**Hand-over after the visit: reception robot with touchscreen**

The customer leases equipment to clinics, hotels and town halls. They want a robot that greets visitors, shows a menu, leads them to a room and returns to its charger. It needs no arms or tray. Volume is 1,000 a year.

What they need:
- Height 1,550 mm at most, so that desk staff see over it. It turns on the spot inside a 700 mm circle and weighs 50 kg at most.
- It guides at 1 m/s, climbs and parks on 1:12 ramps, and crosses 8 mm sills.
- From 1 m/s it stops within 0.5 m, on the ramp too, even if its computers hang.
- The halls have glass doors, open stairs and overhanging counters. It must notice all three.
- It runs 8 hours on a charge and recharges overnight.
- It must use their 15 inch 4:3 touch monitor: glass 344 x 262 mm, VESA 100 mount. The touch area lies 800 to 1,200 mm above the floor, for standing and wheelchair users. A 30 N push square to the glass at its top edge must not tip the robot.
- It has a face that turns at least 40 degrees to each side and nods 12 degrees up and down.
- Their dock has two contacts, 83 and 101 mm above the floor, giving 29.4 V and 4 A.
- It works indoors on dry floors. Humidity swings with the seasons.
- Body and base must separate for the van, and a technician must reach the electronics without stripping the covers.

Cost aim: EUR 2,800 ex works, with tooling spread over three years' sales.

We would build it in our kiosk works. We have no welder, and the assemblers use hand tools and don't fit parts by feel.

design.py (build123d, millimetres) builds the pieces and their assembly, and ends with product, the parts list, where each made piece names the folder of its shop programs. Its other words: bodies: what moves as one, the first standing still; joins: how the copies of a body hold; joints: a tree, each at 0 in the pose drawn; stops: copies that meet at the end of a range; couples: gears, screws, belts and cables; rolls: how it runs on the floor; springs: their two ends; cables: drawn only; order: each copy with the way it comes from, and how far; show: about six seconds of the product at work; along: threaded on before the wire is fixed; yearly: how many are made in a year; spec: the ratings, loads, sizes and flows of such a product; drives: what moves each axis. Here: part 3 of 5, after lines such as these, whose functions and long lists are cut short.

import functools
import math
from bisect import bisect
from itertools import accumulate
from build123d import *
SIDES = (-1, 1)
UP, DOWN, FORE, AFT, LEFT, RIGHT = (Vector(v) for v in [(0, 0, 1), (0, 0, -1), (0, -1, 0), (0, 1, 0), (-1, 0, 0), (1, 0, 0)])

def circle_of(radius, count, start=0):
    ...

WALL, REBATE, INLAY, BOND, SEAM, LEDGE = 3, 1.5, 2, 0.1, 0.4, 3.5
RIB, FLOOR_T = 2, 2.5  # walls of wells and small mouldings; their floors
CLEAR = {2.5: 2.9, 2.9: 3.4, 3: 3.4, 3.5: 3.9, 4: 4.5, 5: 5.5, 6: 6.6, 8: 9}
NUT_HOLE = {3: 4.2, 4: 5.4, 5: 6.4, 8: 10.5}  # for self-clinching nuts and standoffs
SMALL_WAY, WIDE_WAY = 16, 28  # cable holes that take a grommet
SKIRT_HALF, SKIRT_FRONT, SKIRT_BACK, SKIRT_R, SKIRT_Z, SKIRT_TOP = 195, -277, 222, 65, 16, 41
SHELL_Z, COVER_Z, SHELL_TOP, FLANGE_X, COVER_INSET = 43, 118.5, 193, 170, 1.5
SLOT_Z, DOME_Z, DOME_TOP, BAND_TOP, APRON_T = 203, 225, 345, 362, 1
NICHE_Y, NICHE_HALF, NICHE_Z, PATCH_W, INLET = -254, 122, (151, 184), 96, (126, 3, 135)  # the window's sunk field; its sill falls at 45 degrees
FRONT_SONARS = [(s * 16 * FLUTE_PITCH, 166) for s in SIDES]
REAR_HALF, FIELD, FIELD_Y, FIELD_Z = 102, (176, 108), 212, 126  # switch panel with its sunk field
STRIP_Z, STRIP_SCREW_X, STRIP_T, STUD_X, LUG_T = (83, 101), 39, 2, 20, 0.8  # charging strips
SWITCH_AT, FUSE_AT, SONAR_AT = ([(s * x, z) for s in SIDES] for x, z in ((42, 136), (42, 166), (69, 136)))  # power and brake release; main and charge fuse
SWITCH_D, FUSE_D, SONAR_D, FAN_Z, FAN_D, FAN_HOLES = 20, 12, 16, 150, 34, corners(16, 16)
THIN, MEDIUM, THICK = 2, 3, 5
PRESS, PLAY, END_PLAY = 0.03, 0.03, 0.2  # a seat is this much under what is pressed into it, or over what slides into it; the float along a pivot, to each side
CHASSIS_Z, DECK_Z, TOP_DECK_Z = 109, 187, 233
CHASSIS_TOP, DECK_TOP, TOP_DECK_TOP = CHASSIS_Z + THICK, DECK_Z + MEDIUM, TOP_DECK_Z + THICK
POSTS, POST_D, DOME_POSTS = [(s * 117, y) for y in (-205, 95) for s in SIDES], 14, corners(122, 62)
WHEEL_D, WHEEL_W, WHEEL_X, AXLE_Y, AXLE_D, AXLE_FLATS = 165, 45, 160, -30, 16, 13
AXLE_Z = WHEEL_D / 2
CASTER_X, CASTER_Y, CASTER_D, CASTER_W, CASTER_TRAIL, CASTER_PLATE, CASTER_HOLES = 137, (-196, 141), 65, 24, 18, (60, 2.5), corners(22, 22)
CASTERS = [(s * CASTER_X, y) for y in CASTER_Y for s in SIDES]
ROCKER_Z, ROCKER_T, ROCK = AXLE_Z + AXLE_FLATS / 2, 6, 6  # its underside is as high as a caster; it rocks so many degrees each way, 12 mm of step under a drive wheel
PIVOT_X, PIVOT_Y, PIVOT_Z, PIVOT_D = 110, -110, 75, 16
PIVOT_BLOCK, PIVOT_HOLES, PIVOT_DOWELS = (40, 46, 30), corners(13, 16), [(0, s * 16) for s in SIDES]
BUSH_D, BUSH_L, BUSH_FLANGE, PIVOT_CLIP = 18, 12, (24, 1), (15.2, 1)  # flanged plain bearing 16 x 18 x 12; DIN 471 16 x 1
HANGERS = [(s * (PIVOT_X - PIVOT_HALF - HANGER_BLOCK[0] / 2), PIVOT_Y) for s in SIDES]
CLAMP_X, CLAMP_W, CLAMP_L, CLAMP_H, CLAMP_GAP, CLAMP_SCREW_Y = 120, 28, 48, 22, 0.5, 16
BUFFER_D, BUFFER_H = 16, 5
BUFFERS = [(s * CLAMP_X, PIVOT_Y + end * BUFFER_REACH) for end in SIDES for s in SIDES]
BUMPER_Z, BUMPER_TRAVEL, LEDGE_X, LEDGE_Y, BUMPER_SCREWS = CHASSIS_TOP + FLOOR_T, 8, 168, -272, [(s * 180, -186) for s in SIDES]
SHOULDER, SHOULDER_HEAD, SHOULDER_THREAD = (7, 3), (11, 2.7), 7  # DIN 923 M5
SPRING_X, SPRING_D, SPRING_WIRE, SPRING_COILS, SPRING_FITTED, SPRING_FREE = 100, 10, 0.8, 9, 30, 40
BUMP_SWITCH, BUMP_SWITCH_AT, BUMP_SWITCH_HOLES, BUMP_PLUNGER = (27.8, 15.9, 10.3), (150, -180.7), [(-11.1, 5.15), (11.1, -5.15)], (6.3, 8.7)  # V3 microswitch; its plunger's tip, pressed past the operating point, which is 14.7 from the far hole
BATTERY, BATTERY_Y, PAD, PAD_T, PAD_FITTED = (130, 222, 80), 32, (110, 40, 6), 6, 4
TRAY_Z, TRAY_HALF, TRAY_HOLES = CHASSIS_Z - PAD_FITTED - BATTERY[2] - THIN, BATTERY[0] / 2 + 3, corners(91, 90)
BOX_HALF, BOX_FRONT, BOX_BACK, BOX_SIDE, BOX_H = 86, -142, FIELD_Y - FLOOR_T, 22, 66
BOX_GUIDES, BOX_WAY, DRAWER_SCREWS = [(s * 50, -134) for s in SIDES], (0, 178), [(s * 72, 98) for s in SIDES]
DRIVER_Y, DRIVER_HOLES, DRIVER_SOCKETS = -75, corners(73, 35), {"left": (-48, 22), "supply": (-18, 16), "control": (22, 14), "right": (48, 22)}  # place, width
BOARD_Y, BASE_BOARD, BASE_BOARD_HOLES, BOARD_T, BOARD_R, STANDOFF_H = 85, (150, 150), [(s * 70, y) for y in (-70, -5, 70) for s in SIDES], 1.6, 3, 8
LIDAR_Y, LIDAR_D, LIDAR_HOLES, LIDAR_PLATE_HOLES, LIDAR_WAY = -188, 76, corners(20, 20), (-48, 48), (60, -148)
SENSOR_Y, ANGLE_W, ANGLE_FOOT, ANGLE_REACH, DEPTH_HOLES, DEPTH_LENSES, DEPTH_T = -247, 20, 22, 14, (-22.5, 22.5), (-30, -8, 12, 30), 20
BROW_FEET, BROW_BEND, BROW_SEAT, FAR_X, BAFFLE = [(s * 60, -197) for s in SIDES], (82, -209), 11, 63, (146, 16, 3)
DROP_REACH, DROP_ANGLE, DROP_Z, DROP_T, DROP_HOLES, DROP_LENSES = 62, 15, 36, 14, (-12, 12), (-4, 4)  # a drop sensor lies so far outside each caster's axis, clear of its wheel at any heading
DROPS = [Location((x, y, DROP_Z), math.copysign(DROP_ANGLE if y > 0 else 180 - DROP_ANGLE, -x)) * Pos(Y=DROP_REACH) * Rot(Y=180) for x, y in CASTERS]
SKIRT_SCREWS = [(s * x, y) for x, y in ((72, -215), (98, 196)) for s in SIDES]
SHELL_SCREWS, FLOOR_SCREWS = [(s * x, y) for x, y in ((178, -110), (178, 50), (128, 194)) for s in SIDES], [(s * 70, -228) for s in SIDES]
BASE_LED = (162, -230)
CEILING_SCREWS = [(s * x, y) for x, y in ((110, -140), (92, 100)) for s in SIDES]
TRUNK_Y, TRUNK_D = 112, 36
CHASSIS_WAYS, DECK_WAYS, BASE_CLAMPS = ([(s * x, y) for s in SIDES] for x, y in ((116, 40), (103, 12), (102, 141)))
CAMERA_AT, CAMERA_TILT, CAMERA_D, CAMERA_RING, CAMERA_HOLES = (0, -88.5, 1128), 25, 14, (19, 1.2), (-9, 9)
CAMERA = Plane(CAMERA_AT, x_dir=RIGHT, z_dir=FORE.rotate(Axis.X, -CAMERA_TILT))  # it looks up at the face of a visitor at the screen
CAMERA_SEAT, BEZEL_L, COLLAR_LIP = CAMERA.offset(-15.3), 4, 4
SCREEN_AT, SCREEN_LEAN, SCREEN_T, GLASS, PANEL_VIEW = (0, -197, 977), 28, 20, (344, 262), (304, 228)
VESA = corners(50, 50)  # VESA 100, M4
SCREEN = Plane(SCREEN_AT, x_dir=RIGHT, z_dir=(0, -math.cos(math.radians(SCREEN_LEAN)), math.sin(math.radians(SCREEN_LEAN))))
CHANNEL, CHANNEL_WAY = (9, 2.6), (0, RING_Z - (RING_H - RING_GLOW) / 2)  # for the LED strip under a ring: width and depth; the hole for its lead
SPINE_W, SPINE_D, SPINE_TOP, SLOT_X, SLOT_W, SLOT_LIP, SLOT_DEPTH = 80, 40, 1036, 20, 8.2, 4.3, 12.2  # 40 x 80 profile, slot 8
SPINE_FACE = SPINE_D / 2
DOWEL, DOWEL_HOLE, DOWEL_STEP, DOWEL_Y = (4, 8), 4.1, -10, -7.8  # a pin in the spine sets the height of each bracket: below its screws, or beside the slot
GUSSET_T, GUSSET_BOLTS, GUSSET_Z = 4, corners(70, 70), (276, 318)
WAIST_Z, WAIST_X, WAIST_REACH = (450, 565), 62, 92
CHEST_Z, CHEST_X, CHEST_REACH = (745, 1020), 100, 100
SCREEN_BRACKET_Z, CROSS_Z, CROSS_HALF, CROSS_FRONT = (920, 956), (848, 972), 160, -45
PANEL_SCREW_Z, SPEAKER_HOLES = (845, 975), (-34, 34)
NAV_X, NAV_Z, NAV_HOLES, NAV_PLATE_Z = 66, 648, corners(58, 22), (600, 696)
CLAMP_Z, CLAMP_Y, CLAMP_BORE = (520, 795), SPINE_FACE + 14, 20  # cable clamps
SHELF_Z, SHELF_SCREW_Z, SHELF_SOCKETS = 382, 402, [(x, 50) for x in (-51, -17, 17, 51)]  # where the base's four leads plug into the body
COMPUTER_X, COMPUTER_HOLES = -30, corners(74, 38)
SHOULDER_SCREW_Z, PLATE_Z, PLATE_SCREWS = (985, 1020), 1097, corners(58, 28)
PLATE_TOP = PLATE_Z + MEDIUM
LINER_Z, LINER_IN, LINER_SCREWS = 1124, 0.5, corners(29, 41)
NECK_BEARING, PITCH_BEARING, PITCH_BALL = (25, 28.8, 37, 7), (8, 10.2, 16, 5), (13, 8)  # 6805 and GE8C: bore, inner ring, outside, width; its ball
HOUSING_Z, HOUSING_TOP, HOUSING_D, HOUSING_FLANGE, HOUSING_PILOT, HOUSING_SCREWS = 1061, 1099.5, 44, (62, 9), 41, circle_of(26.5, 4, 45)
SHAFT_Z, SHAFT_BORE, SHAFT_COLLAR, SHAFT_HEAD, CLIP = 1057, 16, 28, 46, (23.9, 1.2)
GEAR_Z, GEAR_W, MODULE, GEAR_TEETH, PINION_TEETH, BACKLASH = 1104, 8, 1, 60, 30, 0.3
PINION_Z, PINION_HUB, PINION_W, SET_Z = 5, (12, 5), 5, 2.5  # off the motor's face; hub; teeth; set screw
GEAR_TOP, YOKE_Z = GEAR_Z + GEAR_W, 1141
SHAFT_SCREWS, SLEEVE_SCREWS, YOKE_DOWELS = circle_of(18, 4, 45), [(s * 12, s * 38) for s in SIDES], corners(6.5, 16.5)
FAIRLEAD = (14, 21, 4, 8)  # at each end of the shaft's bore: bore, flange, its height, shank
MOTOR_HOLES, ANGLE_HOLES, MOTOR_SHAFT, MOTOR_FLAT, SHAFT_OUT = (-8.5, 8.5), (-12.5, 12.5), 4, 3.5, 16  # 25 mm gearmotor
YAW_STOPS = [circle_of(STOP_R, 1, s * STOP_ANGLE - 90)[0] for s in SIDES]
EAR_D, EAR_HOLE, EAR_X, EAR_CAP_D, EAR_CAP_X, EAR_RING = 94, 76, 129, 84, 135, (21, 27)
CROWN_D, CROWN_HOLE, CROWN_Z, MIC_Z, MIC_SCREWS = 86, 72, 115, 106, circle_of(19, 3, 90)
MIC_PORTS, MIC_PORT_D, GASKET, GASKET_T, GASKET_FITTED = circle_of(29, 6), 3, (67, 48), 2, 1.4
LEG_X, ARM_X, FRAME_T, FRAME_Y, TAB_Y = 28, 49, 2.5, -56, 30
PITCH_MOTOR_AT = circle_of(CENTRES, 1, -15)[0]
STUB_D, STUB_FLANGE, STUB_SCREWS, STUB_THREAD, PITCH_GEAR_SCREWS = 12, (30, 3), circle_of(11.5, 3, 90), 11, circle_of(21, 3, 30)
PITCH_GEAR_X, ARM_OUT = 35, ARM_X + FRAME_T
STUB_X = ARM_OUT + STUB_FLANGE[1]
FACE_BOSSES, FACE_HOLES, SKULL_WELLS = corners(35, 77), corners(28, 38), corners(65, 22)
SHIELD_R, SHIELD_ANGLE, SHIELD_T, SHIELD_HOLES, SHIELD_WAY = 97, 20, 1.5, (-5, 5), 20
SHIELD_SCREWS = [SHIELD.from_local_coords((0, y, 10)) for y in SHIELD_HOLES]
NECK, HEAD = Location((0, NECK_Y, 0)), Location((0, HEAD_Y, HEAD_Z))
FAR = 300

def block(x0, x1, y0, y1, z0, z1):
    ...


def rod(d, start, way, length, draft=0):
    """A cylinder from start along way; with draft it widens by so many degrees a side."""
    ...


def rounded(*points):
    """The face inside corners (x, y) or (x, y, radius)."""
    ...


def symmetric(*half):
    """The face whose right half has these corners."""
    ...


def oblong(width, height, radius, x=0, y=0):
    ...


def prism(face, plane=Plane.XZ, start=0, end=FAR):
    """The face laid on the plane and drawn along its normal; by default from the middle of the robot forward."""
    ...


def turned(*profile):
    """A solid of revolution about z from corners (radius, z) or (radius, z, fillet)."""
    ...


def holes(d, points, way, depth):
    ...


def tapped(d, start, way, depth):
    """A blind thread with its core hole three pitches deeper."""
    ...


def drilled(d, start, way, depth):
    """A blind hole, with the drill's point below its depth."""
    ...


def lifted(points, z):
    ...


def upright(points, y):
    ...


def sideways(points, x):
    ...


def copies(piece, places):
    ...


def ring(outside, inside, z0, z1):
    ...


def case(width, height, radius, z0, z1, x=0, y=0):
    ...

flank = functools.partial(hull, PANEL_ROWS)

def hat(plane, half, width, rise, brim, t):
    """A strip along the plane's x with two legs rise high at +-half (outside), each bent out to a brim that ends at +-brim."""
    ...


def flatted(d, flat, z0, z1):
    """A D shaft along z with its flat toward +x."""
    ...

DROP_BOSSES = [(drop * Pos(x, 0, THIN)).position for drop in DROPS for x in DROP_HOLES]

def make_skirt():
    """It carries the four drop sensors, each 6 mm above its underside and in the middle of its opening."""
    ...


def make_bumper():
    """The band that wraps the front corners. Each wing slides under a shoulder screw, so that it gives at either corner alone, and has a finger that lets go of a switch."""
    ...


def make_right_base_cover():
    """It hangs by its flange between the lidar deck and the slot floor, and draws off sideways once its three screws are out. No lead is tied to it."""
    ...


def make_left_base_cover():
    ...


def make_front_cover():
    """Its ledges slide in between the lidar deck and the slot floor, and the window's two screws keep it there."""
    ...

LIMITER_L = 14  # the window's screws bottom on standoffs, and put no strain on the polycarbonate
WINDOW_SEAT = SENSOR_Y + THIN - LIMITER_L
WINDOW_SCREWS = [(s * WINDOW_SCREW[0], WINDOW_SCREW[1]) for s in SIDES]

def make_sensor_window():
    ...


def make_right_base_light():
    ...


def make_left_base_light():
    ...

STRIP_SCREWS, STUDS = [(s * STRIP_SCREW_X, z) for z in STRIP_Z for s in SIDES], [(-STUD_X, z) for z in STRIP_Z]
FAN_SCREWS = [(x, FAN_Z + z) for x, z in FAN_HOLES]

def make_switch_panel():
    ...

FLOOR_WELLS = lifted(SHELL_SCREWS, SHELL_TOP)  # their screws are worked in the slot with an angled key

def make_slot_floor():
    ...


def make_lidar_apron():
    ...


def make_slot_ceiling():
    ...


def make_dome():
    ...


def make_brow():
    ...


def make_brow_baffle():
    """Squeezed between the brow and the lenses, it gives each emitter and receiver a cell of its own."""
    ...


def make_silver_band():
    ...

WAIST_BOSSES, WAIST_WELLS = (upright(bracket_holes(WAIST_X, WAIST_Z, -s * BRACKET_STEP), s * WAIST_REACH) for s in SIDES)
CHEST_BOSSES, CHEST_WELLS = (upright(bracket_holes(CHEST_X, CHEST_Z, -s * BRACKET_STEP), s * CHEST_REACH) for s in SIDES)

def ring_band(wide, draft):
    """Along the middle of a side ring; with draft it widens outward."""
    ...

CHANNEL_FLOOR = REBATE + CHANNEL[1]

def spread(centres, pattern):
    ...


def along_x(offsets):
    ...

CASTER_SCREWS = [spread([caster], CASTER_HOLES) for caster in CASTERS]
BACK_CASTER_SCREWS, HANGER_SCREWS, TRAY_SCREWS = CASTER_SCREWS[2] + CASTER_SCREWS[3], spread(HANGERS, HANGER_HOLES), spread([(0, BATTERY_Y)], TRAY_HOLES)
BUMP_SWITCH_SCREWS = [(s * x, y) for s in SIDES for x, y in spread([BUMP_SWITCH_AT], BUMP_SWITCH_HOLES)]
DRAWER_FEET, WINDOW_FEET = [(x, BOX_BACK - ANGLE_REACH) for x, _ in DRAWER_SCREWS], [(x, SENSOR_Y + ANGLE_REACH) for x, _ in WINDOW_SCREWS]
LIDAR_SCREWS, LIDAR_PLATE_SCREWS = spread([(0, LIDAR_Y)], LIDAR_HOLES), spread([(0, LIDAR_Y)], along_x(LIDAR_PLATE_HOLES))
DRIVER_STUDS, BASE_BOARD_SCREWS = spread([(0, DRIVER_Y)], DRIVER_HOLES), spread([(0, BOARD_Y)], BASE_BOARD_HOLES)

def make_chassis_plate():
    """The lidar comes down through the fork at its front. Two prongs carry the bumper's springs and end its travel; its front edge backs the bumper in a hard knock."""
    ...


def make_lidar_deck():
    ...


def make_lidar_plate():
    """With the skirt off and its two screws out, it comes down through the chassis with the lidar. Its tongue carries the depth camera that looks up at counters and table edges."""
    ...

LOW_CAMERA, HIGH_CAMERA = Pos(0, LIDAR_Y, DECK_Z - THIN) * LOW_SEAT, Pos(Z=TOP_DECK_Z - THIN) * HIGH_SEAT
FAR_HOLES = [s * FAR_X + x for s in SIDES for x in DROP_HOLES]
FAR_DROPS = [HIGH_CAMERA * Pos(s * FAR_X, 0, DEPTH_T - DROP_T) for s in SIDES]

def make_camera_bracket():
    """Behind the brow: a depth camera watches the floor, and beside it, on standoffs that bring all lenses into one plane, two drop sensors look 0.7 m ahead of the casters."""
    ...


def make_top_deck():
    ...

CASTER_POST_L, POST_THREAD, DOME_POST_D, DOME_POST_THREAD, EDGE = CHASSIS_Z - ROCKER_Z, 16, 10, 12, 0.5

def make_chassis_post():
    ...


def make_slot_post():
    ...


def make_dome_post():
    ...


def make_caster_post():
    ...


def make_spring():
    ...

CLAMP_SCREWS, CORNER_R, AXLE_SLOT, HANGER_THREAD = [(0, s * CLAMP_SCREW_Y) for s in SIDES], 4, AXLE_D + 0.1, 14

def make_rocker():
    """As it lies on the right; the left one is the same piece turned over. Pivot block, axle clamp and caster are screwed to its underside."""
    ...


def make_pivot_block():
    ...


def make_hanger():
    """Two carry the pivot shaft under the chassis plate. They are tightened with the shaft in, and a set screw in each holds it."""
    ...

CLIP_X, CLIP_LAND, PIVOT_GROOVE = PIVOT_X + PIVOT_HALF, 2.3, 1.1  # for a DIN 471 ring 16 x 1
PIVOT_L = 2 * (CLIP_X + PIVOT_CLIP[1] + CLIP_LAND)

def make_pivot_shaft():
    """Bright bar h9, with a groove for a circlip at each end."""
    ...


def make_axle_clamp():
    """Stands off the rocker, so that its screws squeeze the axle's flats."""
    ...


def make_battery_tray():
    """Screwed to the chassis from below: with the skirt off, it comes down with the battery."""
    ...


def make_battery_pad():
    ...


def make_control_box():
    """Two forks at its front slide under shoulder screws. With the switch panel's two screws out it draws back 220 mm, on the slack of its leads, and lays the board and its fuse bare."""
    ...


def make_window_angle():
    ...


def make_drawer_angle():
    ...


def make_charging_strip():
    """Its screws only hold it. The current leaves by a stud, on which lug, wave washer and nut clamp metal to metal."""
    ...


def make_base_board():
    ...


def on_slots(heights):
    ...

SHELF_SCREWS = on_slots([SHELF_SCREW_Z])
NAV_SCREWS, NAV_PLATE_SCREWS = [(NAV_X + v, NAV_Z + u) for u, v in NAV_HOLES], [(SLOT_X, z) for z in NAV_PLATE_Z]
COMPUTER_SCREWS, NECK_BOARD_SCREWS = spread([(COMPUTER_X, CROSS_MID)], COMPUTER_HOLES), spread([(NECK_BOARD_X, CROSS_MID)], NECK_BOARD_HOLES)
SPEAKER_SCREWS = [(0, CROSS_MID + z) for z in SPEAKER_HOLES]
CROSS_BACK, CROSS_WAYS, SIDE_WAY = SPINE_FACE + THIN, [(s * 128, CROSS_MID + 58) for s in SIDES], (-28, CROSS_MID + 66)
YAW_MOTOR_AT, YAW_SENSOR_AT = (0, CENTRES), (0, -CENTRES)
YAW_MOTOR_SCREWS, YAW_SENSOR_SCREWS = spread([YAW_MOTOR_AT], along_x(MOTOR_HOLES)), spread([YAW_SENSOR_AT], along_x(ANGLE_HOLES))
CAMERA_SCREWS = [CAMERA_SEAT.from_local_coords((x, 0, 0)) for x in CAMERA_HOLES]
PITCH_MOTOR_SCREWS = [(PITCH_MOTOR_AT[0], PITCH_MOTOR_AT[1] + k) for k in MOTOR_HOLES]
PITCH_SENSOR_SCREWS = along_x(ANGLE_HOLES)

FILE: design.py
def make_head_frame():
    web, (x, z) = Plane((0, FRAME_Y, 0), x_dir=LEFT, z_dir=AFT), FACE_BOSSES[-1]
    with BuildPart() as part:
        add(hat(web, ARM_OUT, 64, TAB_Y - FRAME_Y, SKULL_WELLS[-1][0] + 8, FRAME_T))
        with BuildSketch(web):
            add(symmetric((x - 6.5, -52, 8), (x - 6.5, -z - 6, 5), (x + 6.5, -z - 6, 5), (x + 6.5, z + 6, 5), (x - 6.5, z + 6, 5), (x - 6.5, 52, 8)))
        extrude(amount=FRAME_T)
        add([prism(oblong(44, 44, 8), web, 0, FRAME_T), *holes(CLEAR[3.5], upright(FACE_BOSSES, FRAME_Y), AFT, FRAME_T), *holes(CLEAR[3], upright(FACE_HOLES, FRAME_Y), AFT, FRAME_T)],
            mode=Mode.SUBTRACT)
        add([rod(STUB_D + 0.2, (-FAR, 0, 0), RIGHT, 2 * FAR), *holes(NUT_HOLE[3], sideways(STUB_SCREWS, -FAR), RIGHT, 2 * FAR)], mode=Mode.SUBTRACT)
        add(holes(CLEAR[2.9], sideways(PITCH_GEAR_SCREWS, ARM_X), RIGHT, FRAME_T), mode=Mode.SUBTRACT)
        add(holes(NUT_HOLE[4], upright(SKULL_WELLS, TAB_Y), FORE, FRAME_T), mode=Mode.SUBTRACT)
    return part.part


BEARING_X = LEG_X + PITCH_BEARING[3] / 2  # the middle of a pitch bearing
STUB_L = ARM_OUT - BEARING_X + PITCH_BALL[1] / 2 - 0.3


def stub_outside():
    """Radius and height, from the end that slides into the bearing to the flange."""
    seat, step, pilot, rim = (PITCH_BEARING[0] - PLAY) / 2, PITCH_BALL[1] - 0.3 + END_PLAY, STUB_D / 2, STUB_FLANGE[0] / 2
    return [(seat - EDGE, 0), (seat, EDGE), (seat, step), (5, step), (5, step + 0.5), (pilot, step + 1.5), (pilot, STUB_L), (rim, STUB_L), (rim, STUB_L + STUB_FLANGE[1])]


MAGNET, MAGNET_SEAT = (4, 4), 4.1


def make_stub_shaft():
    """On the left its bore takes the magnet that the pitch sensor reads across 0.8 mm of air, so that no load on the head reaches the sensor. Its M4 thread takes the ear's screw."""
    length = STUB_L + STUB_FLANGE[1]
    with BuildPart() as part:
        add(turned((0, 0), *stub_outside(), (0, length)))
        add([drilled(MAGNET_SEAT, (0, 0, 0), UP, MAGNET[1]), tapped(4, (0, 0, length), DOWN, STUB_THREAD)], mode=Mode.SUBTRACT)
        add(holes(CLEAR[3], lifted(STUB_SCREWS, STUB_L), UP, STUB_FLANGE[1]), mode=Mode.SUBTRACT)
    return part.part


# ---- Bought parts
def unit(*solids, less=()):
    with BuildPart() as part:
        add(solids)
        if less:
            add(less, mode=Mode.SUBTRACT)
    return part.part


def hexagon(flats, z0, z1):
    return prism(rounded(*circle_of(flats / math.sqrt(3), 6)), Plane.XY, z0, z1)


def make_screw(name):
    """A standard screw by its name; the head stands on z = 0."""
    kind, size = name.split()
    d, length = (float(v) for v in size.lstrip("M").split("x"))
    r, tip = d / 2, [(0, -length), (0.39 * d, -length), (d / 2, 0.11 * d - length)]
    key = {2.5: 1.5, 3: 2, 4: 2.5, 5: 3, 6: 4, 8: 5}.get(d)
    if kind == "ISO7380":
        head, high = {2.5: (4.7, 1.4), 3: (5.7, 1.65), 4: (7.6, 2.2), 5: (9.5, 2.75), 6: (10.5, 3.3)}[d]
        return unit(turned(*tip, (r, 0), (head / 2, 0), (head / 2, 0.2 * high), (0.41 * head, 0.65 * high), (0.24 * head, high), (0, high)), less=[hexagon(key, 0.4 * high, high)])
    if kind == "ISO7380F":
        return unit(turned(*tip, (r, 0), (4.7, 0), (4.7, 0.8), (3.6, 0.8), (3, 1.6), (1.8, 2.2), (0, 2.2)), less=[hexagon(key, 0.9, 2.2)])
    if kind == "ISO4762":
        head = {5: 8.5, 6: 10, 8: 13}[d]
        return unit(turned(*tip, (r, 0), (head / 2, 0), (head / 2, 0.9 * d), (head / 2 - 0.1 * d, d), (0, d)), less=[hexagon(key + 1, 0.45 * d, d)])
    if kind == "ISO10642":
        return unit(turned(*tip, (r, -0.62 * d), (1.12 * d, 0), (0, 0)), less=[hexagon(key, -0.44 * d, 0)])
    if kind == "DIN923":
        (neck, rise), (head, high) = SHOULDER, SHOULDER_HEAD
        return unit(turned((0, -SHOULDER_THREAD), (0.39 * d, -SHOULDER_THREAD), (r, 0.11 * d - SHOULDER_THREAD), (r, 0), (neck / 2, 0), (neck / 2, rise), (head / 2, rise),
                           (head / 2, rise + high, 1), (0, rise + high)), less=[block(-head, head, -0.6, 0.6, rise + high / 2, rise + high)])
    if kind == "ISO4026":
        return unit(turned(*tip, (r, 0), (0, 0)), less=[hexagon(r, -r, 0)])
    cross = [case(d, 0.2 * d, 0.1, 0.4 * d, d), case(0.2 * d, d, 0.1, 0.4 * d, d)]
    return unit(turned((0, -length), (0.1 * d, -length), (r, 0.8 * d - length), (r, 0), (0.95 * d, 0), (0.95 * d, 0.48 * d), (0.63 * d, 0.83 * d), (0, 0.83 * d)), less=cross)


T_NUT = (1.5, 10.3)  # its depths under the spine's face


def make_t_nut():
    """Its sprung ball bears on the slot's floor, so that it stays where it is put."""
    section = symmetric((4, -T_NUT[1]), (7.5, -6.5), (7.5, -SLOT_LIP), (3.9, -SLOT_LIP), (3.9, -T_NUT[0]))
    return unit(prism(section, Plane.XZ, -8, 13), Solid.make_sphere(2).moved(Pos(0, -9, 2 - SLOT_DEPTH)), less=[rod(6, (0, 0, 0), DOWN, 12)])


def make_nut(d, flats, high):
    return unit(hexagon(flats, 0, high), less=[rod(d, (0, 0, 0), UP, high)])


def make_press_nut(d):
    """Its body stands on the sheet, z = 0."""
    outside, high, shank = {3: (6.3, 1.5, 0.9), 4: (7.9, 2, 0.9), 5: (8.7, 2, 0.9), 8: (12.7, 5.5, 2.2)}[d]
    return unit(ring(outside, d, 0, high), ring(NUT_HOLE[d], d, -shank, 0))


def make_standoff(length=STANDOFF_H):
    return unit(ring(NUT_HOLE[3], 3, 0, length))


def make_stud():
    return unit(turned((0, 0), (1.5, 0), (1.5, 9.64), (1.15, 10), (0, 10)))


def make_lug():
    return unit(ring(6.6, 3.2, 0, LUG_T), block(-1.5, 1.5, 2.5, 5, 0, LUG_T), block(-1.5, 1.5, 4.3, 5, 0, 7), rod(4, (0, 6.4, 5), UP, 8))


def make_wave_washer():
    return unit(ring(7, 3.2, 0, 0.5))


def make_dowel(d, length):
    lead = d / 10
    return unit(turned((0, 0), (d / 2 - lead, 0), (d / 2, lead), (d / 2, length - lead), (d / 2 - lead, length), (0, length)))

def make_inner_ring(size):
    bore, rim, width = size[0] / 2, size[1] / 2, size[3]
    return unit(turned((bore, 0, 0.3), (rim, 0), (rim, width), (bore, width, 0.3)))


def make_outer_ring(size):
    """With its balls and shields."""
    shield, r, width = size[1] / 2 + 0.05, size[2] / 2, size[3]
    return unit(turned((shield, 0.3), (r - 1.4, 0.3), (r - 1.4, 0), (r, 0, 0.3), (r, width, 0.3), (r - 1.4, width), (r - 1.4, width - 0.3), (shield, width - 0.3)))


def make_pitch_inner_ring():
    d, width = PITCH_BALL
    return unit(Solid.make_sphere(d / 2) & ring(d + 1, PITCH_BEARING[0], -width / 2, width / 2))


def make_pitch_outer_ring():
    r, half = PITCH_BEARING[2] / 2, PITCH_BEARING[3] / 2
    return unit(turned((0, -half), (r, -half, 0.5), (r, half, 0.5), (0, half)), less=[Solid.make_sphere(PITCH_BALL[0] / 2 + PLAY)])


def make_fairlead():
    """Its flange stands on z = 0, and flares to a round mouth."""
    bore, rim, high, shank = FAIRLEAD
    r = (SHAFT_BORE - PLAY) / 2
    return unit(turned((bore / 2, -shank), (r, -shank, 0.5), (r, 0), (rim / 2, 0), (rim / 2, high, 0.5), (bore / 2, high, 2.9)))


def make_circlip(outside, size):
    return unit(ring(outside, size[0], 0, size[1]), less=[block(-1, 1, 0, 20, 0, size[1])])


HUB_BEARING, HUB_D = (17, 35, 10), 132  # two 6003


def make_hub_stator():
    """Along z, toward the rocker. Its holding brake lies beside the windings."""
    end = WHEEL_X - CLAMP_X + CLAMP_W / 2 + 1
    flats = [block(-20, 20, *sorted((s * AXLE_FLATS / 2, s * 20)), WHEEL_W / 2 + 3, end) for s in SIDES]
    return unit(rod(HUB_BEARING[0], (0, 0, -20), UP, WHEEL_W / 2 + 22), rod(AXLE_D, (0, 0, 0), UP, end), ring(HUB_D - 20, 10, -9, 9), ring(HUB_D - 40, 52, 0, 17.5),
                less=[*flats, rod(9, (0, 0, 0), UP, end)])


def make_hub_rotor():
    half = WHEEL_W / 2
    return unit(turned((0, -half), (HUB_D / 2, -half), (HUB_D / 2, half), (HUB_BEARING[0] / 2 + 1, half), (HUB_BEARING[0] / 2 + 1, 20), (HUB_BEARING[1] / 2, 20), (HUB_BEARING[1] / 2, 10),
        (22, 10), (24, 18),
                       (HUB_D / 2 - 9, 18), (HUB_D / 2 - 9, -18), (24, -18), (22, -10), (HUB_BEARING[1] / 2, -10), (HUB_BEARING[1] / 2, -20), (10, -20), (10, -20.5), (0, -20.5)))


def make_hub_bearing():
    return unit(ring(HUB_BEARING[1], HUB_BEARING[0] + 0.06, 0, HUB_BEARING[2]))


def make_tyre():
    half, r = WHEEL_W / 2, WHEEL_D / 2
    return unit(turned((HUB_D / 2, -half), (r, -half, 8), (r, half, 8), (HUB_D / 2, half)), less=[ring(WHEEL_D + 2, WHEEL_D - 4, z - 1, z + 1) for z in (-8, 8)])


CASTER_RACE = ROCKER_Z - 12


def make_caster_plate():
    side, under = CASTER_PLATE[0], ROCKER_Z - CASTER_PLATE[1]
    return unit(case(side, side, 6, under, ROCKER_Z), rod(42, (0, 0, CASTER_RACE), UP, 10), rod(8, (0, 0, CASTER_RACE - 4), UP, 5), rod(14, (0, 0, CASTER_RACE - 5), UP, 1.9),
        less=holes(CLEAR[5], lifted(CASTER_HOLES, under), UP, 5))


def make_caster_fork():
    top, axle, x = CASTER_RACE - 0.05, Vector(0, CASTER_TRAIL, CASTER_D / 2), CASTER_W / 2 + 0.5
    leg = rounded((-15, top), (-15, top - 14), (CASTER_TRAIL - 4, axle.Z - 14, 7), (CASTER_TRAIL + 11, axle.Z - 4, 7), (15, top))
    return unit(ring(44, 8.1, top - 3, top), *[prism(leg, Plane.YZ, s * x, s * (x + 2)) for s in SIDES], rod(6, axle + LEFT * (x + 3), RIGHT, 2 * x + 6))


def make_caster_wheel():
    half, hub = CASTER_W / 2, CASTER_W / 2 + 0.3
    return unit(turned((3.05, -hub), (10, -hub), (10, -half), (CASTER_D / 2, -half, 6), (CASTER_D / 2, half, 6), (10, half), (10, hub), (3.05, hub)))


def make_bush():
    """Its flange stands on z = 0."""
    bore, r, (rim, t) = PIVOT_D / 2 + PLAY, (BUSH_D + PRESS) / 2, BUSH_FLANGE
    return unit(turned((bore, t - BUSH_L), (r - 0.4, t - BUSH_L), (r, t - BUSH_L + 0.8), (r, 0), (rim / 2, 0), (rim / 2, t), (bore, t, 0.5)))


def make_buffer():
    return unit(rod(BUFFER_D, (0, 0, 0), DOWN, BUFFER_H))


def make_bump_switch():
    """About its middle; its plunger is drawn pressed, as the bumper holds it"""
    (wide, deep, high), (x, y) = BUMP_SWITCH, BUMP_PLUNGER
    return unit(case(wide, deep, 2.5, -high / 2, high / 2), case(3, 6, 1.2, -2.1, 2.1, x, y - 3), less=holes(3.1, lifted(BUMP_SWITCH_HOLES, -high / 2), UP, high))


def make_loom_plug():
    """A latching plug in its socket, along x, on a mount that stands on z = 0."""
    return unit(case(20, 20, 2, 0, 2), case(26, 16, 1, 2, 9), case(10, 5, 0.5, 9, 11))


def make_grommet(hole, t):
    """A push-in grommet: its barb goes through the sheet, and its flange stays on top."""
    r, barb = hole / 2, hole / 18
    return unit(turned((r - 2, -1.5), (r - 0.5, -1.5), (r + barb, 0), (r, 0), (r, t), (r + 2, t), (r + 2, t + 1.5), (r - 2, t + 1.5)))


def make_cable_clamp():
    """Its foot stands on z = 0, and the cables run along y."""
    middle = Vector(0, -5, CLAMP_Y - SPINE_FACE)
    return unit(case(26, 20, 3, 0, 2), block(-4, 4, -5, 5, 0, middle.Z), rod(CLAMP_BORE + 3, middle, AFT, 10), less=[rod(CLAMP_BORE, middle, AFT, 10)])


def make_battery():
    with BuildPart() as part:
        Box(*BATTERY, align=(Align.CENTER, Align.CENTER, Align.MIN))
        fillet(part.edges(), 5)
        add(block(-10, 10, BATTERY[1] / 2, BATTERY[1] / 2 + 10, 52, 62))  # XT60 socket
    return part.part


def module(width, length, high, fixings, ear=2, sockets=()):
    """A cased unit on a plate with screw holes; sockets (x, y, width, length) stand on its top."""
    x, y = (max(abs(spot[k]) for spot in fixings) + 4.5 for k in (0, 1))
    return [case(2 * x, max(2 * y, length), 3, 0, ear), case(width, length, 3, 0, high), *[case(w, l, 0.5, high, high + 6, a, b) for a, b, w, l in sockets]], holes(CLEAR[3],
        lifted(fixings, 0), UP, ear)


def make_wheel_driver():
    """Its sockets look toward the base board."""
    solids, less = module(130, 97, 25, DRIVER_HOLES, 3)
    return unit(*solids, *[case(wide, 8, 0.5, 7, 17, x, 50) for x, wide in DRIVER_SOCKETS.values()], less=less)


def make_navigation_computer():
    solids, less = module(104, 66, 24, NAV_HOLES, sockets=[(x, 25, 16, 8) for x in range(-40, 41, 20)])
    return unit(*solids, less=less + [block(x - 1.5, x + 1.5, -33, 14, 18, 24) for x in range(-42, 43, 7)])


def make_main_computer():
    solids, less = module(136, 90, 24, COMPUTER_HOLES, sockets=[(x, s * 38, 16, 8) for x in (-50, -25, 0, 25, 50) for s in SIDES])
    return unit(*solids, block(-6, 6, -51, -45, 7, 19), less=less + [ring(44, 18, 18, 24)])


def make_fan():
    return unit(case(40, 40, 3, 0, 10), less=[ring(37, 18, 0, 10) - block(-20, 20, -1.5, 1.5, 0, 10) - block(-1.5, 1.5, -20, 20, 0, 10), *holes(CLEAR[3], lifted(FAN_HOLES, 0), UP, 10)])


BLIND = 7  # depth of the threads in bought units


def make_lidar():
    r = LIDAR_D / 2
    body = turned((0, 0), (r, 0), (r, 15), (r - 4, 17), (r - 4, 21), (r - 5, 21), (r - 5, 29), (r - 4, 29), (r - 4, 38, 3), (0, 38))
    return unit(body, less=holes(3, lifted(LIDAR_HOLES, 0), UP, BLIND))


def make_depth_camera():
    return unit(case(90, 25, 11, 0, DEPTH_T), less=holes(3, lifted(along_x(DEPTH_HOLES), 0), UP, BLIND) + holes(9, lifted(along_x(DEPTH_LENSES), DEPTH_T), DOWN, 1))


def make_drop_sensor():
    """It looks along z."""
    return unit(case(32, 12, 3, 0, THIN), case(16, 12, 1, 0, DROP_T), less=holes(CLEAR[3], lifted(along_x(DROP_HOLES), 0), UP, THIN) + holes(4, lifted(along_x(DROP_LENSES), DROP_T), DOWN, 1))


def make_sonar():
    return unit(rod(SONAR_D, (0, 0, -14), UP, 14), rod(20, (0, 0, 0), UP, 2))


def make_panel_part(thread, length, bezel, knob, high):
    """A switch, fuse holder or socket: the panel's face at z = 0, its threaded body below."""
    return unit(rod(thread, (0, 0, -length), UP, length), rod(bezel, (0, 0, 0), UP, 2), turned((0, 2), (knob / 2, 2), (knob / 2, high, 2), (0, high)))


def make_stop_button():
    return unit(turned((0, -42), (10, -42), (10, -16), (11, -16), (11, 0), (15, 0), (15, 9), (10, 9), (10, 15), (20, 15), (20, 25, 5), (0, 27)))


def make_led_strip(length):
    return unit(case(length, 8, 0.5, 0, 0.8), *[case(3.5, 2.8, 0.2, 0.8, 1.8, x) for x in range(5 - length // 2, length // 2, 10)])


def make_side_led_strip():
    """As it lies in its channel. Its LEDs are left out"""
    return unit((ring_band(6, 0) & flank(CHANNEL_FLOOR - 1.7)) - flank(CHANNEL_FLOOR - BOND), less=[rod(7, (0, *CHANNEL_WAY), RIGHT, FAR)])


def make_led_ring():
    inner, outer = EAR_RING
    return unit(ring(2 * outer + 2, 2 * inner - 2, 0, 1), *holes(3, lifted(circle_of((inner + outer) / 2, 12), 1), UP, 1))


def make_speaker():
    return unit(case(76, 36, 4, 0, 2), case(56, 36, 4, 0, 20), less=holes(CLEAR[3], lifted(along_x(SPEAKER_HOLES), 0), UP, 2) + [turned((0, 17), (6, 17), (15, 20), (0, 20))])


def make_touch_glass():
    return unit(case(*GLASS, 2, -3, 0), less=[case(*PANEL_VIEW, 0.2, -3, 0)])


def make_touch_display():
    back = FLOOR_T - SCREEN_T
    return unit(case(*PANEL_VIEW, 0.2, -3, 0), case(326, 250, 2, -14, -3), *holes(12, lifted(VESA, back), UP, 4), less=holes(4, lifted(VESA, back), UP, 10))


def make_camera():
    return unit(case(24, 16, 2, 0, 7), rod(10, (0, 0, 7), UP, 4.5), less=holes(CLEAR[2.5], lifted(along_x(CAMERA_HOLES), 0), UP, 7))


def make_camera_bezel():
    """Its mouth lies at z = 0."""
    r = (CAMERA_D - BOND) / 2
    return unit(turned((5, -BEZEL_L), (r, -BEZEL_L), (r, 0), (5.6, 0), (5.2, -1), (5.8, -1), (5.8, -3), (5, -3)))


def make_camera_glass():
    return unit(turned((0, -3), (5.8, -3), (5.8, -1), (4.9, -1), (0, -0.5)))


def make_face_display():
    return unit(case(165, 100, 2, 3, 8), case(100, 88, 4, 0, 3), less=holes(3, lifted(FACE_HOLES, 0), UP, 5.5))


def make_microphone_ring():
    """The microphones sit under the board, and hear through it."""
    ports = lifted(MIC_PORTS, 0)
    return unit(rod(GASKET[0], (0, 0, 0), DOWN, BOARD_T), *holes(4, ports, DOWN, BOARD_T + 1.2), case(12, 6, 0.5, -6, -1),
                less=holes(CLEAR[2.9], lifted(MIC_SCREWS, 0), DOWN, 2) + holes(1, ports, DOWN, BOARD_T))


def make_gearmotor():
    """Its face at z = 0."""
    return unit(rod(25, (0, 0, 0), DOWN, 25), rod(24.4, (0, 0, -25), DOWN, 35), rod(7, (0, 0, 0), UP, 2.5), less=[*holes(3, lifted(along_x(MOTOR_HOLES), 0), DOWN, 5), *shaft_room()])


def make_angle_sensor():
    return unit(case(32, 22, 8, -16, 0), less=[*holes(3, lifted(along_x(ANGLE_HOLES), 0), DOWN, 5), rod(19, (0, 0, 0), DOWN, 2), *shaft_room()])


def make_pitch_sensor():
    """Its chip lies under the floor of the recess."""
    return unit(case(32, 22, 8, -8, 0), less=[*holes(3, lifted(along_x(ANGLE_HOLES), 0), DOWN, 5), rod(19, (0, 0, 0), DOWN, 2)])


def make_magnet():
    return unit(rod(MAGNET[0], (0, 0, 0), UP, MAGNET[1]))


def shaft_room():
    return [rod(MOTOR_SHAFT + 0.06, (0, 0, -10), UP, 15), rod(8.1, (0, 0, -10), UP, 3.1)]


def make_unit_shaft():
    return unit(rod(MOTOR_SHAFT, (0, 0, -9), UP, 13), rod(8, (0, 0, -9.95), UP, 3), flatted(MOTOR_SHAFT - PRESS, MOTOR_FLAT - PRESS / 2, 4, SHAFT_OUT))


# ---- Where the screws sit: each site's screw, the way its heads look, its places and its body
# A screw that clamps metal is set with medium threadlocker. One that clamps ABS or PC goes in dry, with a nylon patch: a flanged M4 at 0.4 N m (9 MPa on its seat), an M3 at 0.12
def on(point, way=UP, x_dir=None):
    return Plane(point, x_dir=x_dir, z_dir=way).location


def moved(points, by):
    return [Vector(p) + Vector(by) for p in points]


def at_neck(points, z):
    return moved(lifted(points, z), NECK.position)


def at_head(points):
    return moved(points, HEAD.position)


def at_seat(seat, offsets, z):
    return [(seat * Pos(x, 0, z)).position for x in offsets]


def facing(seat):
    return seat.z_axis.direction


HANDS = {"left": -1, "right": 1}
PITCH_MOTOR_FACE = (LEG_X, *PITCH_MOTOR_AT)
PINION_WAY = Vector(0, -PITCH_MOTOR_AT[1], PITCH_MOTOR_AT[0])
SHAFTS = [NECK * on((*YAW_MOTOR_AT, PLATE_Z), UP, AFT), HEAD * on(PITCH_MOTOR_FACE, RIGHT, PINION_WAY), NECK * on((*YAW_SENSOR_AT, PLATE_Z), UP, AFT) * Rot(Z=8 * 360 / PINION_TEETH)]
PINIONS = {body: shaft * Pos(Z=PINION_Z) for body, shaft in zip(("yaw pinion", "pitch pinion", "yaw sensor"), SHAFTS)}
SET_OUT = MOTOR_FLAT - MOTOR_SHAFT / 2 + 4  # from a shaft's axis to the top of the set screw on its flat
SLOT_SITES = {  # the way the spine's face looks, the places on it, and the thickness of what is screwed on
    **{f"{face} {name}": (way, upright(on_slots(heights), way.Y * SPINE_FACE), t) for face, way in (("front", FORE), ("back", AFT))
       for name, heights, t in (("gusset", GUSSET_Z, GUSSET_T), ("brackets", WAIST_Z + CHEST_Z, THIN))},
    "plug shelf": (AFT, upright(SHELF_SCREWS, SPINE_FACE), THIN),
    "computer plate": (AFT, upright(NAV_PLATE_SCREWS, SPINE_FACE), MEDIUM),
    "cross member": (AFT, upright(on_slots(CROSS_Z), SPINE_FACE), THIN),
    **{f"{hand} {name}": (RIGHT * s, sideways([(0, z) for z in heights], s * SPINE_W / 2), t) for hand, s in HANDS.items()
       for name, heights, t in (("screen bracket", SCREEN_BRACKET_Z, THIN), ("shoulder", SHOULDER_SCREW_Z, MEDIUM))},
}
M3, M4 = "ISO7380 M3x6", "ISO7380F M4x8"
SITES = {
    "post feet": ("ISO10642 M6x16", DOWN, lifted(POSTS, CHASSIS_Z), "frame"),
    "hangers": ("ISO10642 M6x16", UP, lifted(HANGER_SCREWS, CHASSIS_TOP), "frame"),
    "pivot shaft": ("ISO4026 M6x8", DOWN, lifted(HANGERS, PIVOT_Z - (PIVOT_D - PLAY) / 2 - 8), "frame"),
    "back casters": ("ISO4762 M5x30", DOWN, lifted(BACK_CASTER_SCREWS, ROCKER_Z - CASTER_PLATE[1]), "frame"),
    **{f"{hand} {name}": (kind, DOWN, lifted(spots, ROCKER_Z - under), f"{hand} rocker") for (hand, s), caster in zip(HANDS.items(), CASTER_SCREWS) for name, kind, spots, under in (
        ("pivot", "ISO4762 M5x35", spread([(s * PIVOT_X, PIVOT_Y)], PIVOT_HOLES), PIVOT_BLOCK[2]), ("caster", "ISO7380 M5x8", caster, CASTER_PLATE[1]),
        ("clamp", "ISO4762 M5x30", spread([(s * CLAMP_X, AXLE_Y)], CLAMP_SCREWS), CLAMP_H))},
    "bumper": ("DIN923 M5x3", UP, lifted(BUMPER_SCREWS, CHASSIS_TOP), "frame"),
    "bump switches": ("ISO7380 M3x16", UP, lifted(BUMP_SWITCH_SCREWS, CHASSIS_TOP + BUMP_SWITCH[2]), "frame"),
    "drop sensors": ("TAPPING 2.9x9.5", UP, moved(DROP_BOSSES, UP * THIN), "frame"),
    "battery": ("ISO7380 M5x8", DOWN, lifted(TRAY_SCREWS, CHASSIS_Z - THIN), "frame"),
    "drawer guides": ("DIN923 M5x3", UP, lifted(BOX_GUIDES, CHASSIS_TOP), "frame"),
    "drawer angles": ("ISO7380 M4x6", DOWN, lifted(DRAWER_FEET, CHASSIS_Z - THIN), "frame"),
    "drawer": (M4, AFT, upright(DRAWER_SCREWS, FIELD_Y), "frame"),
    "base board": (M3, UP, lifted(BASE_BOARD_SCREWS, CHASSIS_TOP + STANDOFF_H + BOARD_T), "frame"),
    "fan": ("ISO7380 M3x20", AFT, upright(FAN_SCREWS, FIELD_Y), "frame"),
    "window angles": ("ISO7380 M4x8", DOWN, lifted(WINDOW_FEET, DECK_Z - THIN), "frame"),
    "slot floor": ("TAPPING 3.5x9.5", DOWN, lifted(FLOOR_SCREWS, DECK_Z), "frame"),
    **{site: ("ISO7380 M3x8", -facing(seat), at_seat(seat, DEPTH_HOLES, -THIN), "frame") for site, seat in (("low camera", LOW_CAMERA), ("high camera", HIGH_CAMERA))},
    "far sensors": (M3, facing(HIGH_CAMERA), at_seat(HIGH_CAMERA, FAR_HOLES, DEPTH_T - DROP_T + THIN), "frame"),
    "camera bracket": ("ISO7380 M4x6", DOWN, lifted(BROW_FEET, TOP_DECK_Z - THIN), "frame"),
    "lidar": (M3, DOWN, lifted(LIDAR_SCREWS, DECK_Z - THIN), "frame"),
    "lidar plate": ("ISO7380 M4x8", DOWN, lifted(LIDAR_PLATE_SCREWS, DECK_Z - THIN), "frame"),
    "skirt": (M4, DOWN, lifted(SKIRT_SCREWS, CHASSIS_Z - FLOOR_T), "frame"),
    "charging strips": ("ISO7380 M3x8", AFT, upright(STRIP_SCREWS, FIELD_Y + STRIP_T), "frame"),
    "window": ("ISO7380 M3x8", FORE, upright(WINDOW_SCREWS, WINDOW_SEAT), "frame"),
    "base covers": ("ISO7380F M4x12", UP, moved(FLOOR_WELLS, UP * FLOOR_T), "frame"),
    "ceiling": (M4, DOWN, lifted(CEILING_SCREWS, TOP_DECK_Z - MEDIUM), "frame"),
    "dome posts": ("ISO7380 M4x12", DOWN, lifted(DOME_POSTS, TOP_DECK_Z), "frame"),
    "navigation": (M3, AFT, upright(NAV_SCREWS, SPINE_FACE + MEDIUM + 2), "frame"),
    "top deck": ("ISO4762 M6x65", UP, lifted(POSTS, TOP_DECK_TOP), "frame"),
    "gussets": ("ISO4762 M8x16", UP, lifted(GUSSET_BOLTS, TOP_DECK_TOP + GUSSET_T), "frame"),
    "dome": ("ISO7380F M4x30", UP, lifted(DOME_POSTS, BAND_TOP), "frame"),
    **{site: ("ISO7380 M6x12", way, moved(spots, way * t), "frame") for site, (way, spots, t) in SLOT_SITES.items()},
    "front shells": ("TAPPING 3.5x13", AFT, moved(WAIST_BOSSES + CHEST_BOSSES, AFT * THIN), "frame"),
    "back shells": (M4, AFT, moved(WAIST_WELLS + CHEST_WELLS, AFT * FLOOR_T), "frame"),
    "screen": ("ISO7380 M4x12", -SCREEN.z_dir, [SCREEN.from_local_coords((u, v, -SCREEN_T - THIN)) for u, v in VESA], "frame"),
    "computer": (M3, AFT, upright(COMPUTER_SCREWS, CROSS_BACK + 2), "frame"),
    "neck board": (M3, AFT, upright(NECK_BOARD_SCREWS, SPINE_FACE + STANDOFF_H + BOARD_T), "frame"),
    **{f"{hand} speaker": (M3, RIGHT * s, sideways(SPEAKER_SCREWS, s * (CROSS_HALF + 2)), "frame") for hand, s in HANDS.items()},
    **{f"{hand} panel": (M4, RIGHT * s, sideways([(0, z) for z in PANEL_SCREW_Z], s * (CROSS_HALF + FLOOR_T)), "frame") for hand, s in HANDS.items()},
    "shoulder plate": ("ISO7380 M5x10", DOWN, lifted(PLATE_SCREWS, PLATE_Z - MEDIUM), "frame"),
    "camera": ("ISO7380 M2.5x10", CAMERA.z_dir, moved(CAMERA_SCREWS, CAMERA.z_dir * 7), "frame"),
    "yaw stops": ("ISO7380 M6x12", DOWN, at_neck(YAW_STOPS, PLATE_Z), "frame"),
    "neck housing": ("ISO7380 M4x12", UP, at_neck(HOUSING_SCREWS, PLATE_TOP), "frame"),
    "yaw units": (M3, UP, at_neck(YAW_MOTOR_SCREWS + YAW_SENSOR_SCREWS, PLATE_TOP), "frame"),
    "liner": ("ISO7380 M3x30", UP, at_neck(LINER_SCREWS, LINER_Z + FLOOR_T), "frame"),
    **{body: ("ISO4026 M3x4", place.x_axis.direction, [(place * Pos(SET_OUT, 0, SET_Z)).position], body) for body, place in PINIONS.items()},
    "yaw gear": ("ISO7380 M4x10", DOWN, at_neck(SHAFT_SCREWS, GEAR_TOP - MEDIUM), "neck"),
    "yoke": ("ISO7380 M4x10", UP, at_neck(SHAFT_SCREWS, YOKE_Z + MEDIUM), "neck"),
    "sleeve": ("TAPPING 3.5x13", UP, at_neck(SLEEVE_SCREWS, YOKE_Z + MEDIUM), "neck"),
    **{f"{hand} {name}": (M3, RIGHT * s, at_head(sideways(spots, s * (LEG_X + MEDIUM))), "neck") for hand, s in HANDS.items()
       for name, spots in (("shield", [(p.Y, p.Z) for p in SHIELD_SCREWS]), ("cheek", PITCH_MOTOR_SCREWS if s > 0 else PITCH_SENSOR_SCREWS))},
    **{f"{hand} stub": ("ISO7380 M3x8", RIGHT * s, at_head(sideways(STUB_SCREWS, s * STUB_X)), "head") for hand, s in HANDS.items()},
    **{f"{hand} ear": ("ISO7380F M4x10", RIGHT * s, at_head([(s * (STUB_X + FLOOR_T), 0, 0)]), "head") for hand, s in HANDS.items()},
    "pitch gear": ("TAPPING 2.9x9.5", RIGHT, at_head(sideways(PITCH_GEAR_SCREWS, ARM_OUT)), "head"),
    "face display": (M3, AFT, at_head(upright(FACE_HOLES, FRAME_Y + FRAME_T)), "head"),
    "head front": ("TAPPING 3.5x9.5", AFT, at_head(upright(FACE_BOSSES, FRAME_Y + FRAME_T)), "head"),
    "head back": (M4, AFT, at_head(upright(SKULL_WELLS, TAB_Y + FLOOR_T)), "head"),
    "microphones": ("TAPPING 2.9x6.5", DOWN, at_head(lifted(MIC_SCREWS, MIC_Z - BOARD_T)), "head"),
}
SCREW_KINDS = sorted({site[0] for site in SITES.values()})
NUT_SITES = {  # where thin sheet has press nuts: their thread, how far they lie under the screws' heads, and the pieces that hold them
    "drawer": (4, FLOOR_T + THIN, "Drawer angle-1", "Drawer angle-2"),
    "window angles": (4, THIN + MEDIUM, "Lidar deck-1"),
    "lidar plate": (4, THIN + MEDIUM, "Lidar deck-1"),
    "base covers": (4, FLOOR_T + WALL + MEDIUM, "Lidar deck-1"),
    "gussets": (8, GUSSET_T + THICK, "Top deck-1"),
    "back shells": (4, FLOOR_T + THIN, "Waist bracket-3", "Waist bracket-4", "Chest bracket-3", "Chest bracket-4"),
    "computer": (3, 2 + THIN, "Cross member-1"),
    "shoulder plate": (5, 2 * MEDIUM, "Shoulder plate-1"),
    "head back": (4, FLOOR_T + FRAME_T, "Head frame-1"),
    **{f"{hand} {name}": row for hand in HANDS for name, row in (
        ("speaker", (3, 2 + THIN, "Cross member-1")), ("panel", (4, FLOOR_T + THIN, "Cross member-1")), ("shield", (3, MEDIUM + SHIELD_T, "Neck shield-1")),
            ("stub", (3, STUB_X - ARM_X, "Head frame-1")))},
}


def screw_name(kind):
    return "Screw " + kind


def screws(kind):
    piece = make_screw(kind)
    return [on(spot, way) * piece for name, way, spots, _ in SITES.values() if name == kind for spot in spots]


def press_nuts(thread):
    piece = make_press_nut(thread)
    return [on(spot - SITES[site][1] * depth, -SITES[site][1]) * piece for site, (d, depth, *_) in NUT_SITES.items() if d == thread for spot in SITES[site][2]]


def stood(points, z):
    return [Location(spot) for spot in lifted(points, z)]


PAIR = [Rotation(0, 0, 180), Location()]  # left, right
HUBS = [on((s * WHEEL_X, AXLE_Y, AXLE_Z), LEFT * s, AFT) for s in SIDES]
PIVOTS = [Vector(s * PIVOT_X, PIVOT_Y, PIVOT_Z) for s in SIDES]
BOX_INSIDE = BOX_BACK - THIN
PLUGS = [Location((0, -172, SKIRT_Z + FLOOR_T), 90), on((-42, NICHE_Y + INLAY, 166), AFT, RIGHT), Location((122, 0, BAND_TOP), 90)]  # of skirt, front cover and waist light
EARS = [HEAD * on((0, 0, 0), RIGHT * s, AFT * s) for s in SIDES]
PITCH_SEATS = [ear * Pos(Z=BEARING_X) for ear in EARS]
SPRING_SEATS = [Vector(s * SPRING_X, LEDGE_Y, CHASSIS_Z + THICK / 2) for s in SIDES]
ROCKER_DOWELS = lifted(spread([(s * PIVOT_X, PIVOT_Y) for s in SIDES], PIVOT_DOWELS), ROCKER_Z - DOWEL[1] / 2)

if __name__ == "__main__":
    assembly = Compound(children=[
        Location((0, 0, CHASSIS_Z)) * make_chassis_plate(),  # Chassis plate-1
        *copies(make_chassis_post(), stood(POSTS, CHASSIS_TOP)),  # Chassis post
        *copies(make_hanger(), stood(HANGERS, PIVOT_Z)),  # Hanger
        on((-PIVOT_L / 2, PIVOT_Y, PIVOT_Z), RIGHT, UP) * make_pivot_shaft(),  # Pivot shaft-1
        *copies(make_rocker(), [on((0, 0, ROCKER_Z + ROCKER_T), DOWN, LEFT), Location((0, 0, ROCKER_Z))]),  # Rocker
        *copies(make_pivot_block(), [Location(pivot) for pivot in PIVOTS]),  # Pivot block
        *copies(make_bush(), [on(pivot + way * PIVOT_BLOCK[0] / 2, way) for pivot in PIVOTS for way in (LEFT, RIGHT)]),  # Bush

        *copies(make_circlip(21, PIVOT_CLIP), [on((s * CLIP_X, PIVOT_Y, PIVOT_Z), RIGHT * s, AFT * s) for s in SIDES]),  # Pivot clip
        *copies(make_buffer(), stood(BUFFERS, CHASSIS_Z)),  # Buffer
        *copies(make_caster_post(), stood(BACK_CASTER_SCREWS, ROCKER_Z)),  # Caster post
        *copies(make_caster_plate(), stood(CASTERS, 0)),  # Caster plate
        *copies(make_caster_fork(), stood(CASTERS, 0)),  # Caster fork
        *copies(make_caster_wheel(), [on((x, y + CASTER_TRAIL, CASTER_D / 2), RIGHT) for x, y in CASTERS]),  # Caster wheel
        *copies(make_drop_sensor(), DROPS + FAR_DROPS),  # Drop sensor
        *copies(make_hub_stator(), HUBS),  # Hub stator
        *copies(make_hub_rotor(), HUBS),  # Hub rotor
        *copies(make_tyre(), HUBS),  # Tyre
        *copies(make_hub_bearing(), [hub * Pos(Z=z) for hub in HUBS for z in (-20, 10)]),  # Hub bearing
        *copies(make_axle_clamp(), stood([(s * CLAMP_X, AXLE_Y) for s in SIDES], ROCKER_Z - CLAMP_H)),  # Axle clamp
        Location() * make_bumper(),  # Bumper-1
        *copies(make_spring(), [on(seat, AFT) for seat in SPRING_SEATS]),  # Spring
        *copies(make_bump_switch(), [on((s * BUMP_SWITCH_AT[0], BUMP_SWITCH_AT[1], CHASSIS_TOP + BUMP_SWITCH[2] / 2), UP * s, RIGHT * s) for s in SIDES]),  # Bump switch
        Location((0, BATTERY_Y, TRAY_Z)) * make_battery_tray(),  # Battery tray-1
        Location((0, BATTERY_Y, TRAY_Z + THIN)) * make_battery(),  # Battery-1
        Location((0, BATTERY_Y, CHASSIS_Z - PAD_T)) * make_battery_pad(),  # Battery pad-1
        *copies(make_drawer_angle(), [on((x, BOX_BACK, CHASSIS_Z), DOWN, RIGHT) for x, _ in DRAWER_SCREWS]),  # Drawer angle
        Location((0, 0, CHASSIS_TOP)) * make_control_box(),  # Control box-1
        Location((*BOX_WAY, CHASSIS_TOP)) * make_grommet(WIDE_WAY, THIN),  # Box grommet-1
        Location((0, DRIVER_Y, CHASSIS_TOP + THIN)) * make_wheel_driver(),  # Wheel driver-1
        *copies(make_standoff(), [*stood(BASE_BOARD_SCREWS, CHASSIS_TOP), *[on(spot, AFT) for spot in upright(NECK_BOARD_SCREWS, SPINE_FACE)],
                                  *[HIGH_CAMERA * Pos(x, 0, -THIN) for x in FAR_HOLES]]),  # Standoff
        Location((0, BOARD_Y, CHASSIS_TOP + STANDOFF_H)) * make_base_board(),  # Base board-1
        on((0, BOX_INSIDE, FAN_Z), FORE, RIGHT) * make_fan(),  # Fan-1
        *copies(make_window_angle(), stood([(x, SENSOR_Y) for x, _ in WINDOW_SCREWS], DECK_Z - THIN)),  # Window angle
        *copies(make_standoff(LIMITER_L), [on(spot, FORE) for spot in upright(WINDOW_SCREWS, SENSOR_Y + THIN)]),  # Long standoff
        *copies(make_depth_camera(), [HIGH_CAMERA, LOW_CAMERA]),  # Depth camera
        Location((0, 0, TOP_DECK_Z - THIN)) * make_camera_bracket(),  # Camera bracket-1
        HIGH_CAMERA * Pos(Z=DEPTH_T) * make_brow_baffle(),  # Brow baffle-1
        Location((0, 0, DECK_Z)) * make_lidar_deck(),  # Lidar deck-1
        Location((0, LIDAR_Y, DECK_Z - THIN)) * make_lidar_plate(),  # Lidar plate-1
        Location((0, LIDAR_Y, DECK_Z)) * make_lidar(),  # Lidar-1
        Location((0, TRUNK_Y, DECK_Z)) * make_grommet(TRUNK_D, MEDIUM),  # Lower grommet-1
        *copies(make_grommet(WIDE_WAY, THICK), stood(CHASSIS_WAYS, CHASSIS_Z)),  # Chassis grommet
        *copies(make_grommet(WIDE_WAY, MEDIUM), stood(DECK_WAYS, DECK_Z)),  # Deck grommet
        *copies(make_loom_plug(), PLUGS),  # Loom plug
        Location() * make_skirt(),  # Skirt-1
        Location() * make_left_base_cover(),  # Left base cover-1
        Location() * make_right_base_cover(),  # Right base cover-1
        Location() * make_front_cover(),  # Front cover-1
        Location() * make_sensor_window(),  # Sensor window-1
        Location() * make_left_base_light(),  # Left base light-1
        Location() * make_right_base_light(),  # Right base light-1
        *copies(make_led_strip(20), [Location((s * BASE_LED[0], BASE_LED[1], SHELL_TOP), s * 45) for s in SIDES]),  # Short LED strip
        Location() * make_switch_panel(),  # Switch panel-1
        *copies(make_charging_strip(), [on((0, FIELD_Y, z), AFT, RIGHT) for z in STRIP_Z]),  # Charging strip
        *copies(make_stud(), [on(spot, FORE) for spot in upright(STUDS, FIELD_Y + STRIP_T)] + stood(DRIVER_STUDS, CHASSIS_TOP)),  # Stud
        *copies(make_lug(), [on(spot, FORE, RIGHT) for spot in upright(STUDS, FIELD_Y)]),  # Lug
        *copies(make_wave_washer(), [on(spot, FORE) for spot in upright(STUDS, FIELD_Y - LUG_T)]),  # Wave washer
        *copies(make_nut(3, 5.5, 2.4), [*[on(spot, FORE, RIGHT) for spot in upright(STRIP_SCREWS, BOX_BACK) + upright(STUDS, FIELD_Y - LUG_T - 0.5) + upright(FAN_SCREWS, BOX_INSIDE - 10)],
                                        *stood(DRIVER_STUDS, CHASSIS_TOP + THIN + 3)]),  # Nut M3
        on(upright(SWITCH_AT, FIELD_Y)[0], AFT) * make_panel_part(SWITCH_D, 25, 25, 17, 6),  # Power switch-1
        on(upright(SWITCH_AT, FIELD_Y)[1], AFT) * make_panel_part(SWITCH_D, 25, 25, 17, 4),  # Release switch-1
        *copies(make_nut(SWITCH_D, 24, 4), [on(spot, FORE) for spot in upright(SWITCH_AT, BOX_INSIDE)] + [on(spot, DOWN, RIGHT) for spot in lifted(SHELF_SOCKETS, SHELF_Z)]),  # Switch nut
        on(upright(FUSE_AT, FIELD_Y)[0], AFT) * make_panel_part(FUSE_D, 35, 16, 12, 7),  # Fuse holder-1
        on(upright(FUSE_AT, FIELD_Y)[1], AFT) * make_panel_part(FUSE_D, 35, 16, 12, 7),  # Charge fuse holder-1
        *copies(make_nut(FUSE_D, 15, 4), [on(spot, FORE) for spot in upright(FUSE_AT, BOX_INSIDE)]),  # Fuse nut
        *copies(make_sonar(), [on(spot, AFT) for spot in upright(SONAR_AT, FIELD_Y)] + [on(spot, FORE) for spot in upright(FRONT_SONARS, NICHE_Y + INLAY + 2)]),  # Sonar
        Location() * make_slot_floor(),  # Slot floor-1
        Location((0, 0, SLOT_Z)) * make_lidar_apron(),  # Lidar apron-1
        *copies(make_slot_post(), stood(POSTS, DECK_TOP)),  # Slot post
        Location((0, 0, TOP_DECK_Z - MEDIUM)) * make_slot_ceiling(),  # Slot ceiling-1
        Location((0, 0, TOP_DECK_Z)) * make_top_deck(),  # Top deck-1
        Location((0, TRUNK_Y, TOP_DECK_Z)) * make_grommet(TRUNK_D, THICK),  # Upper grommet-1
        *copies(make_dome_post(), stood(DOME_POSTS, TOP_DECK_TOP)),  # Dome post
        Location() * make_dome(),  # Dome-1
        Location() * make_brow(),  # Brow-1
        Location() * make_silver_band(),  # Silver band-1
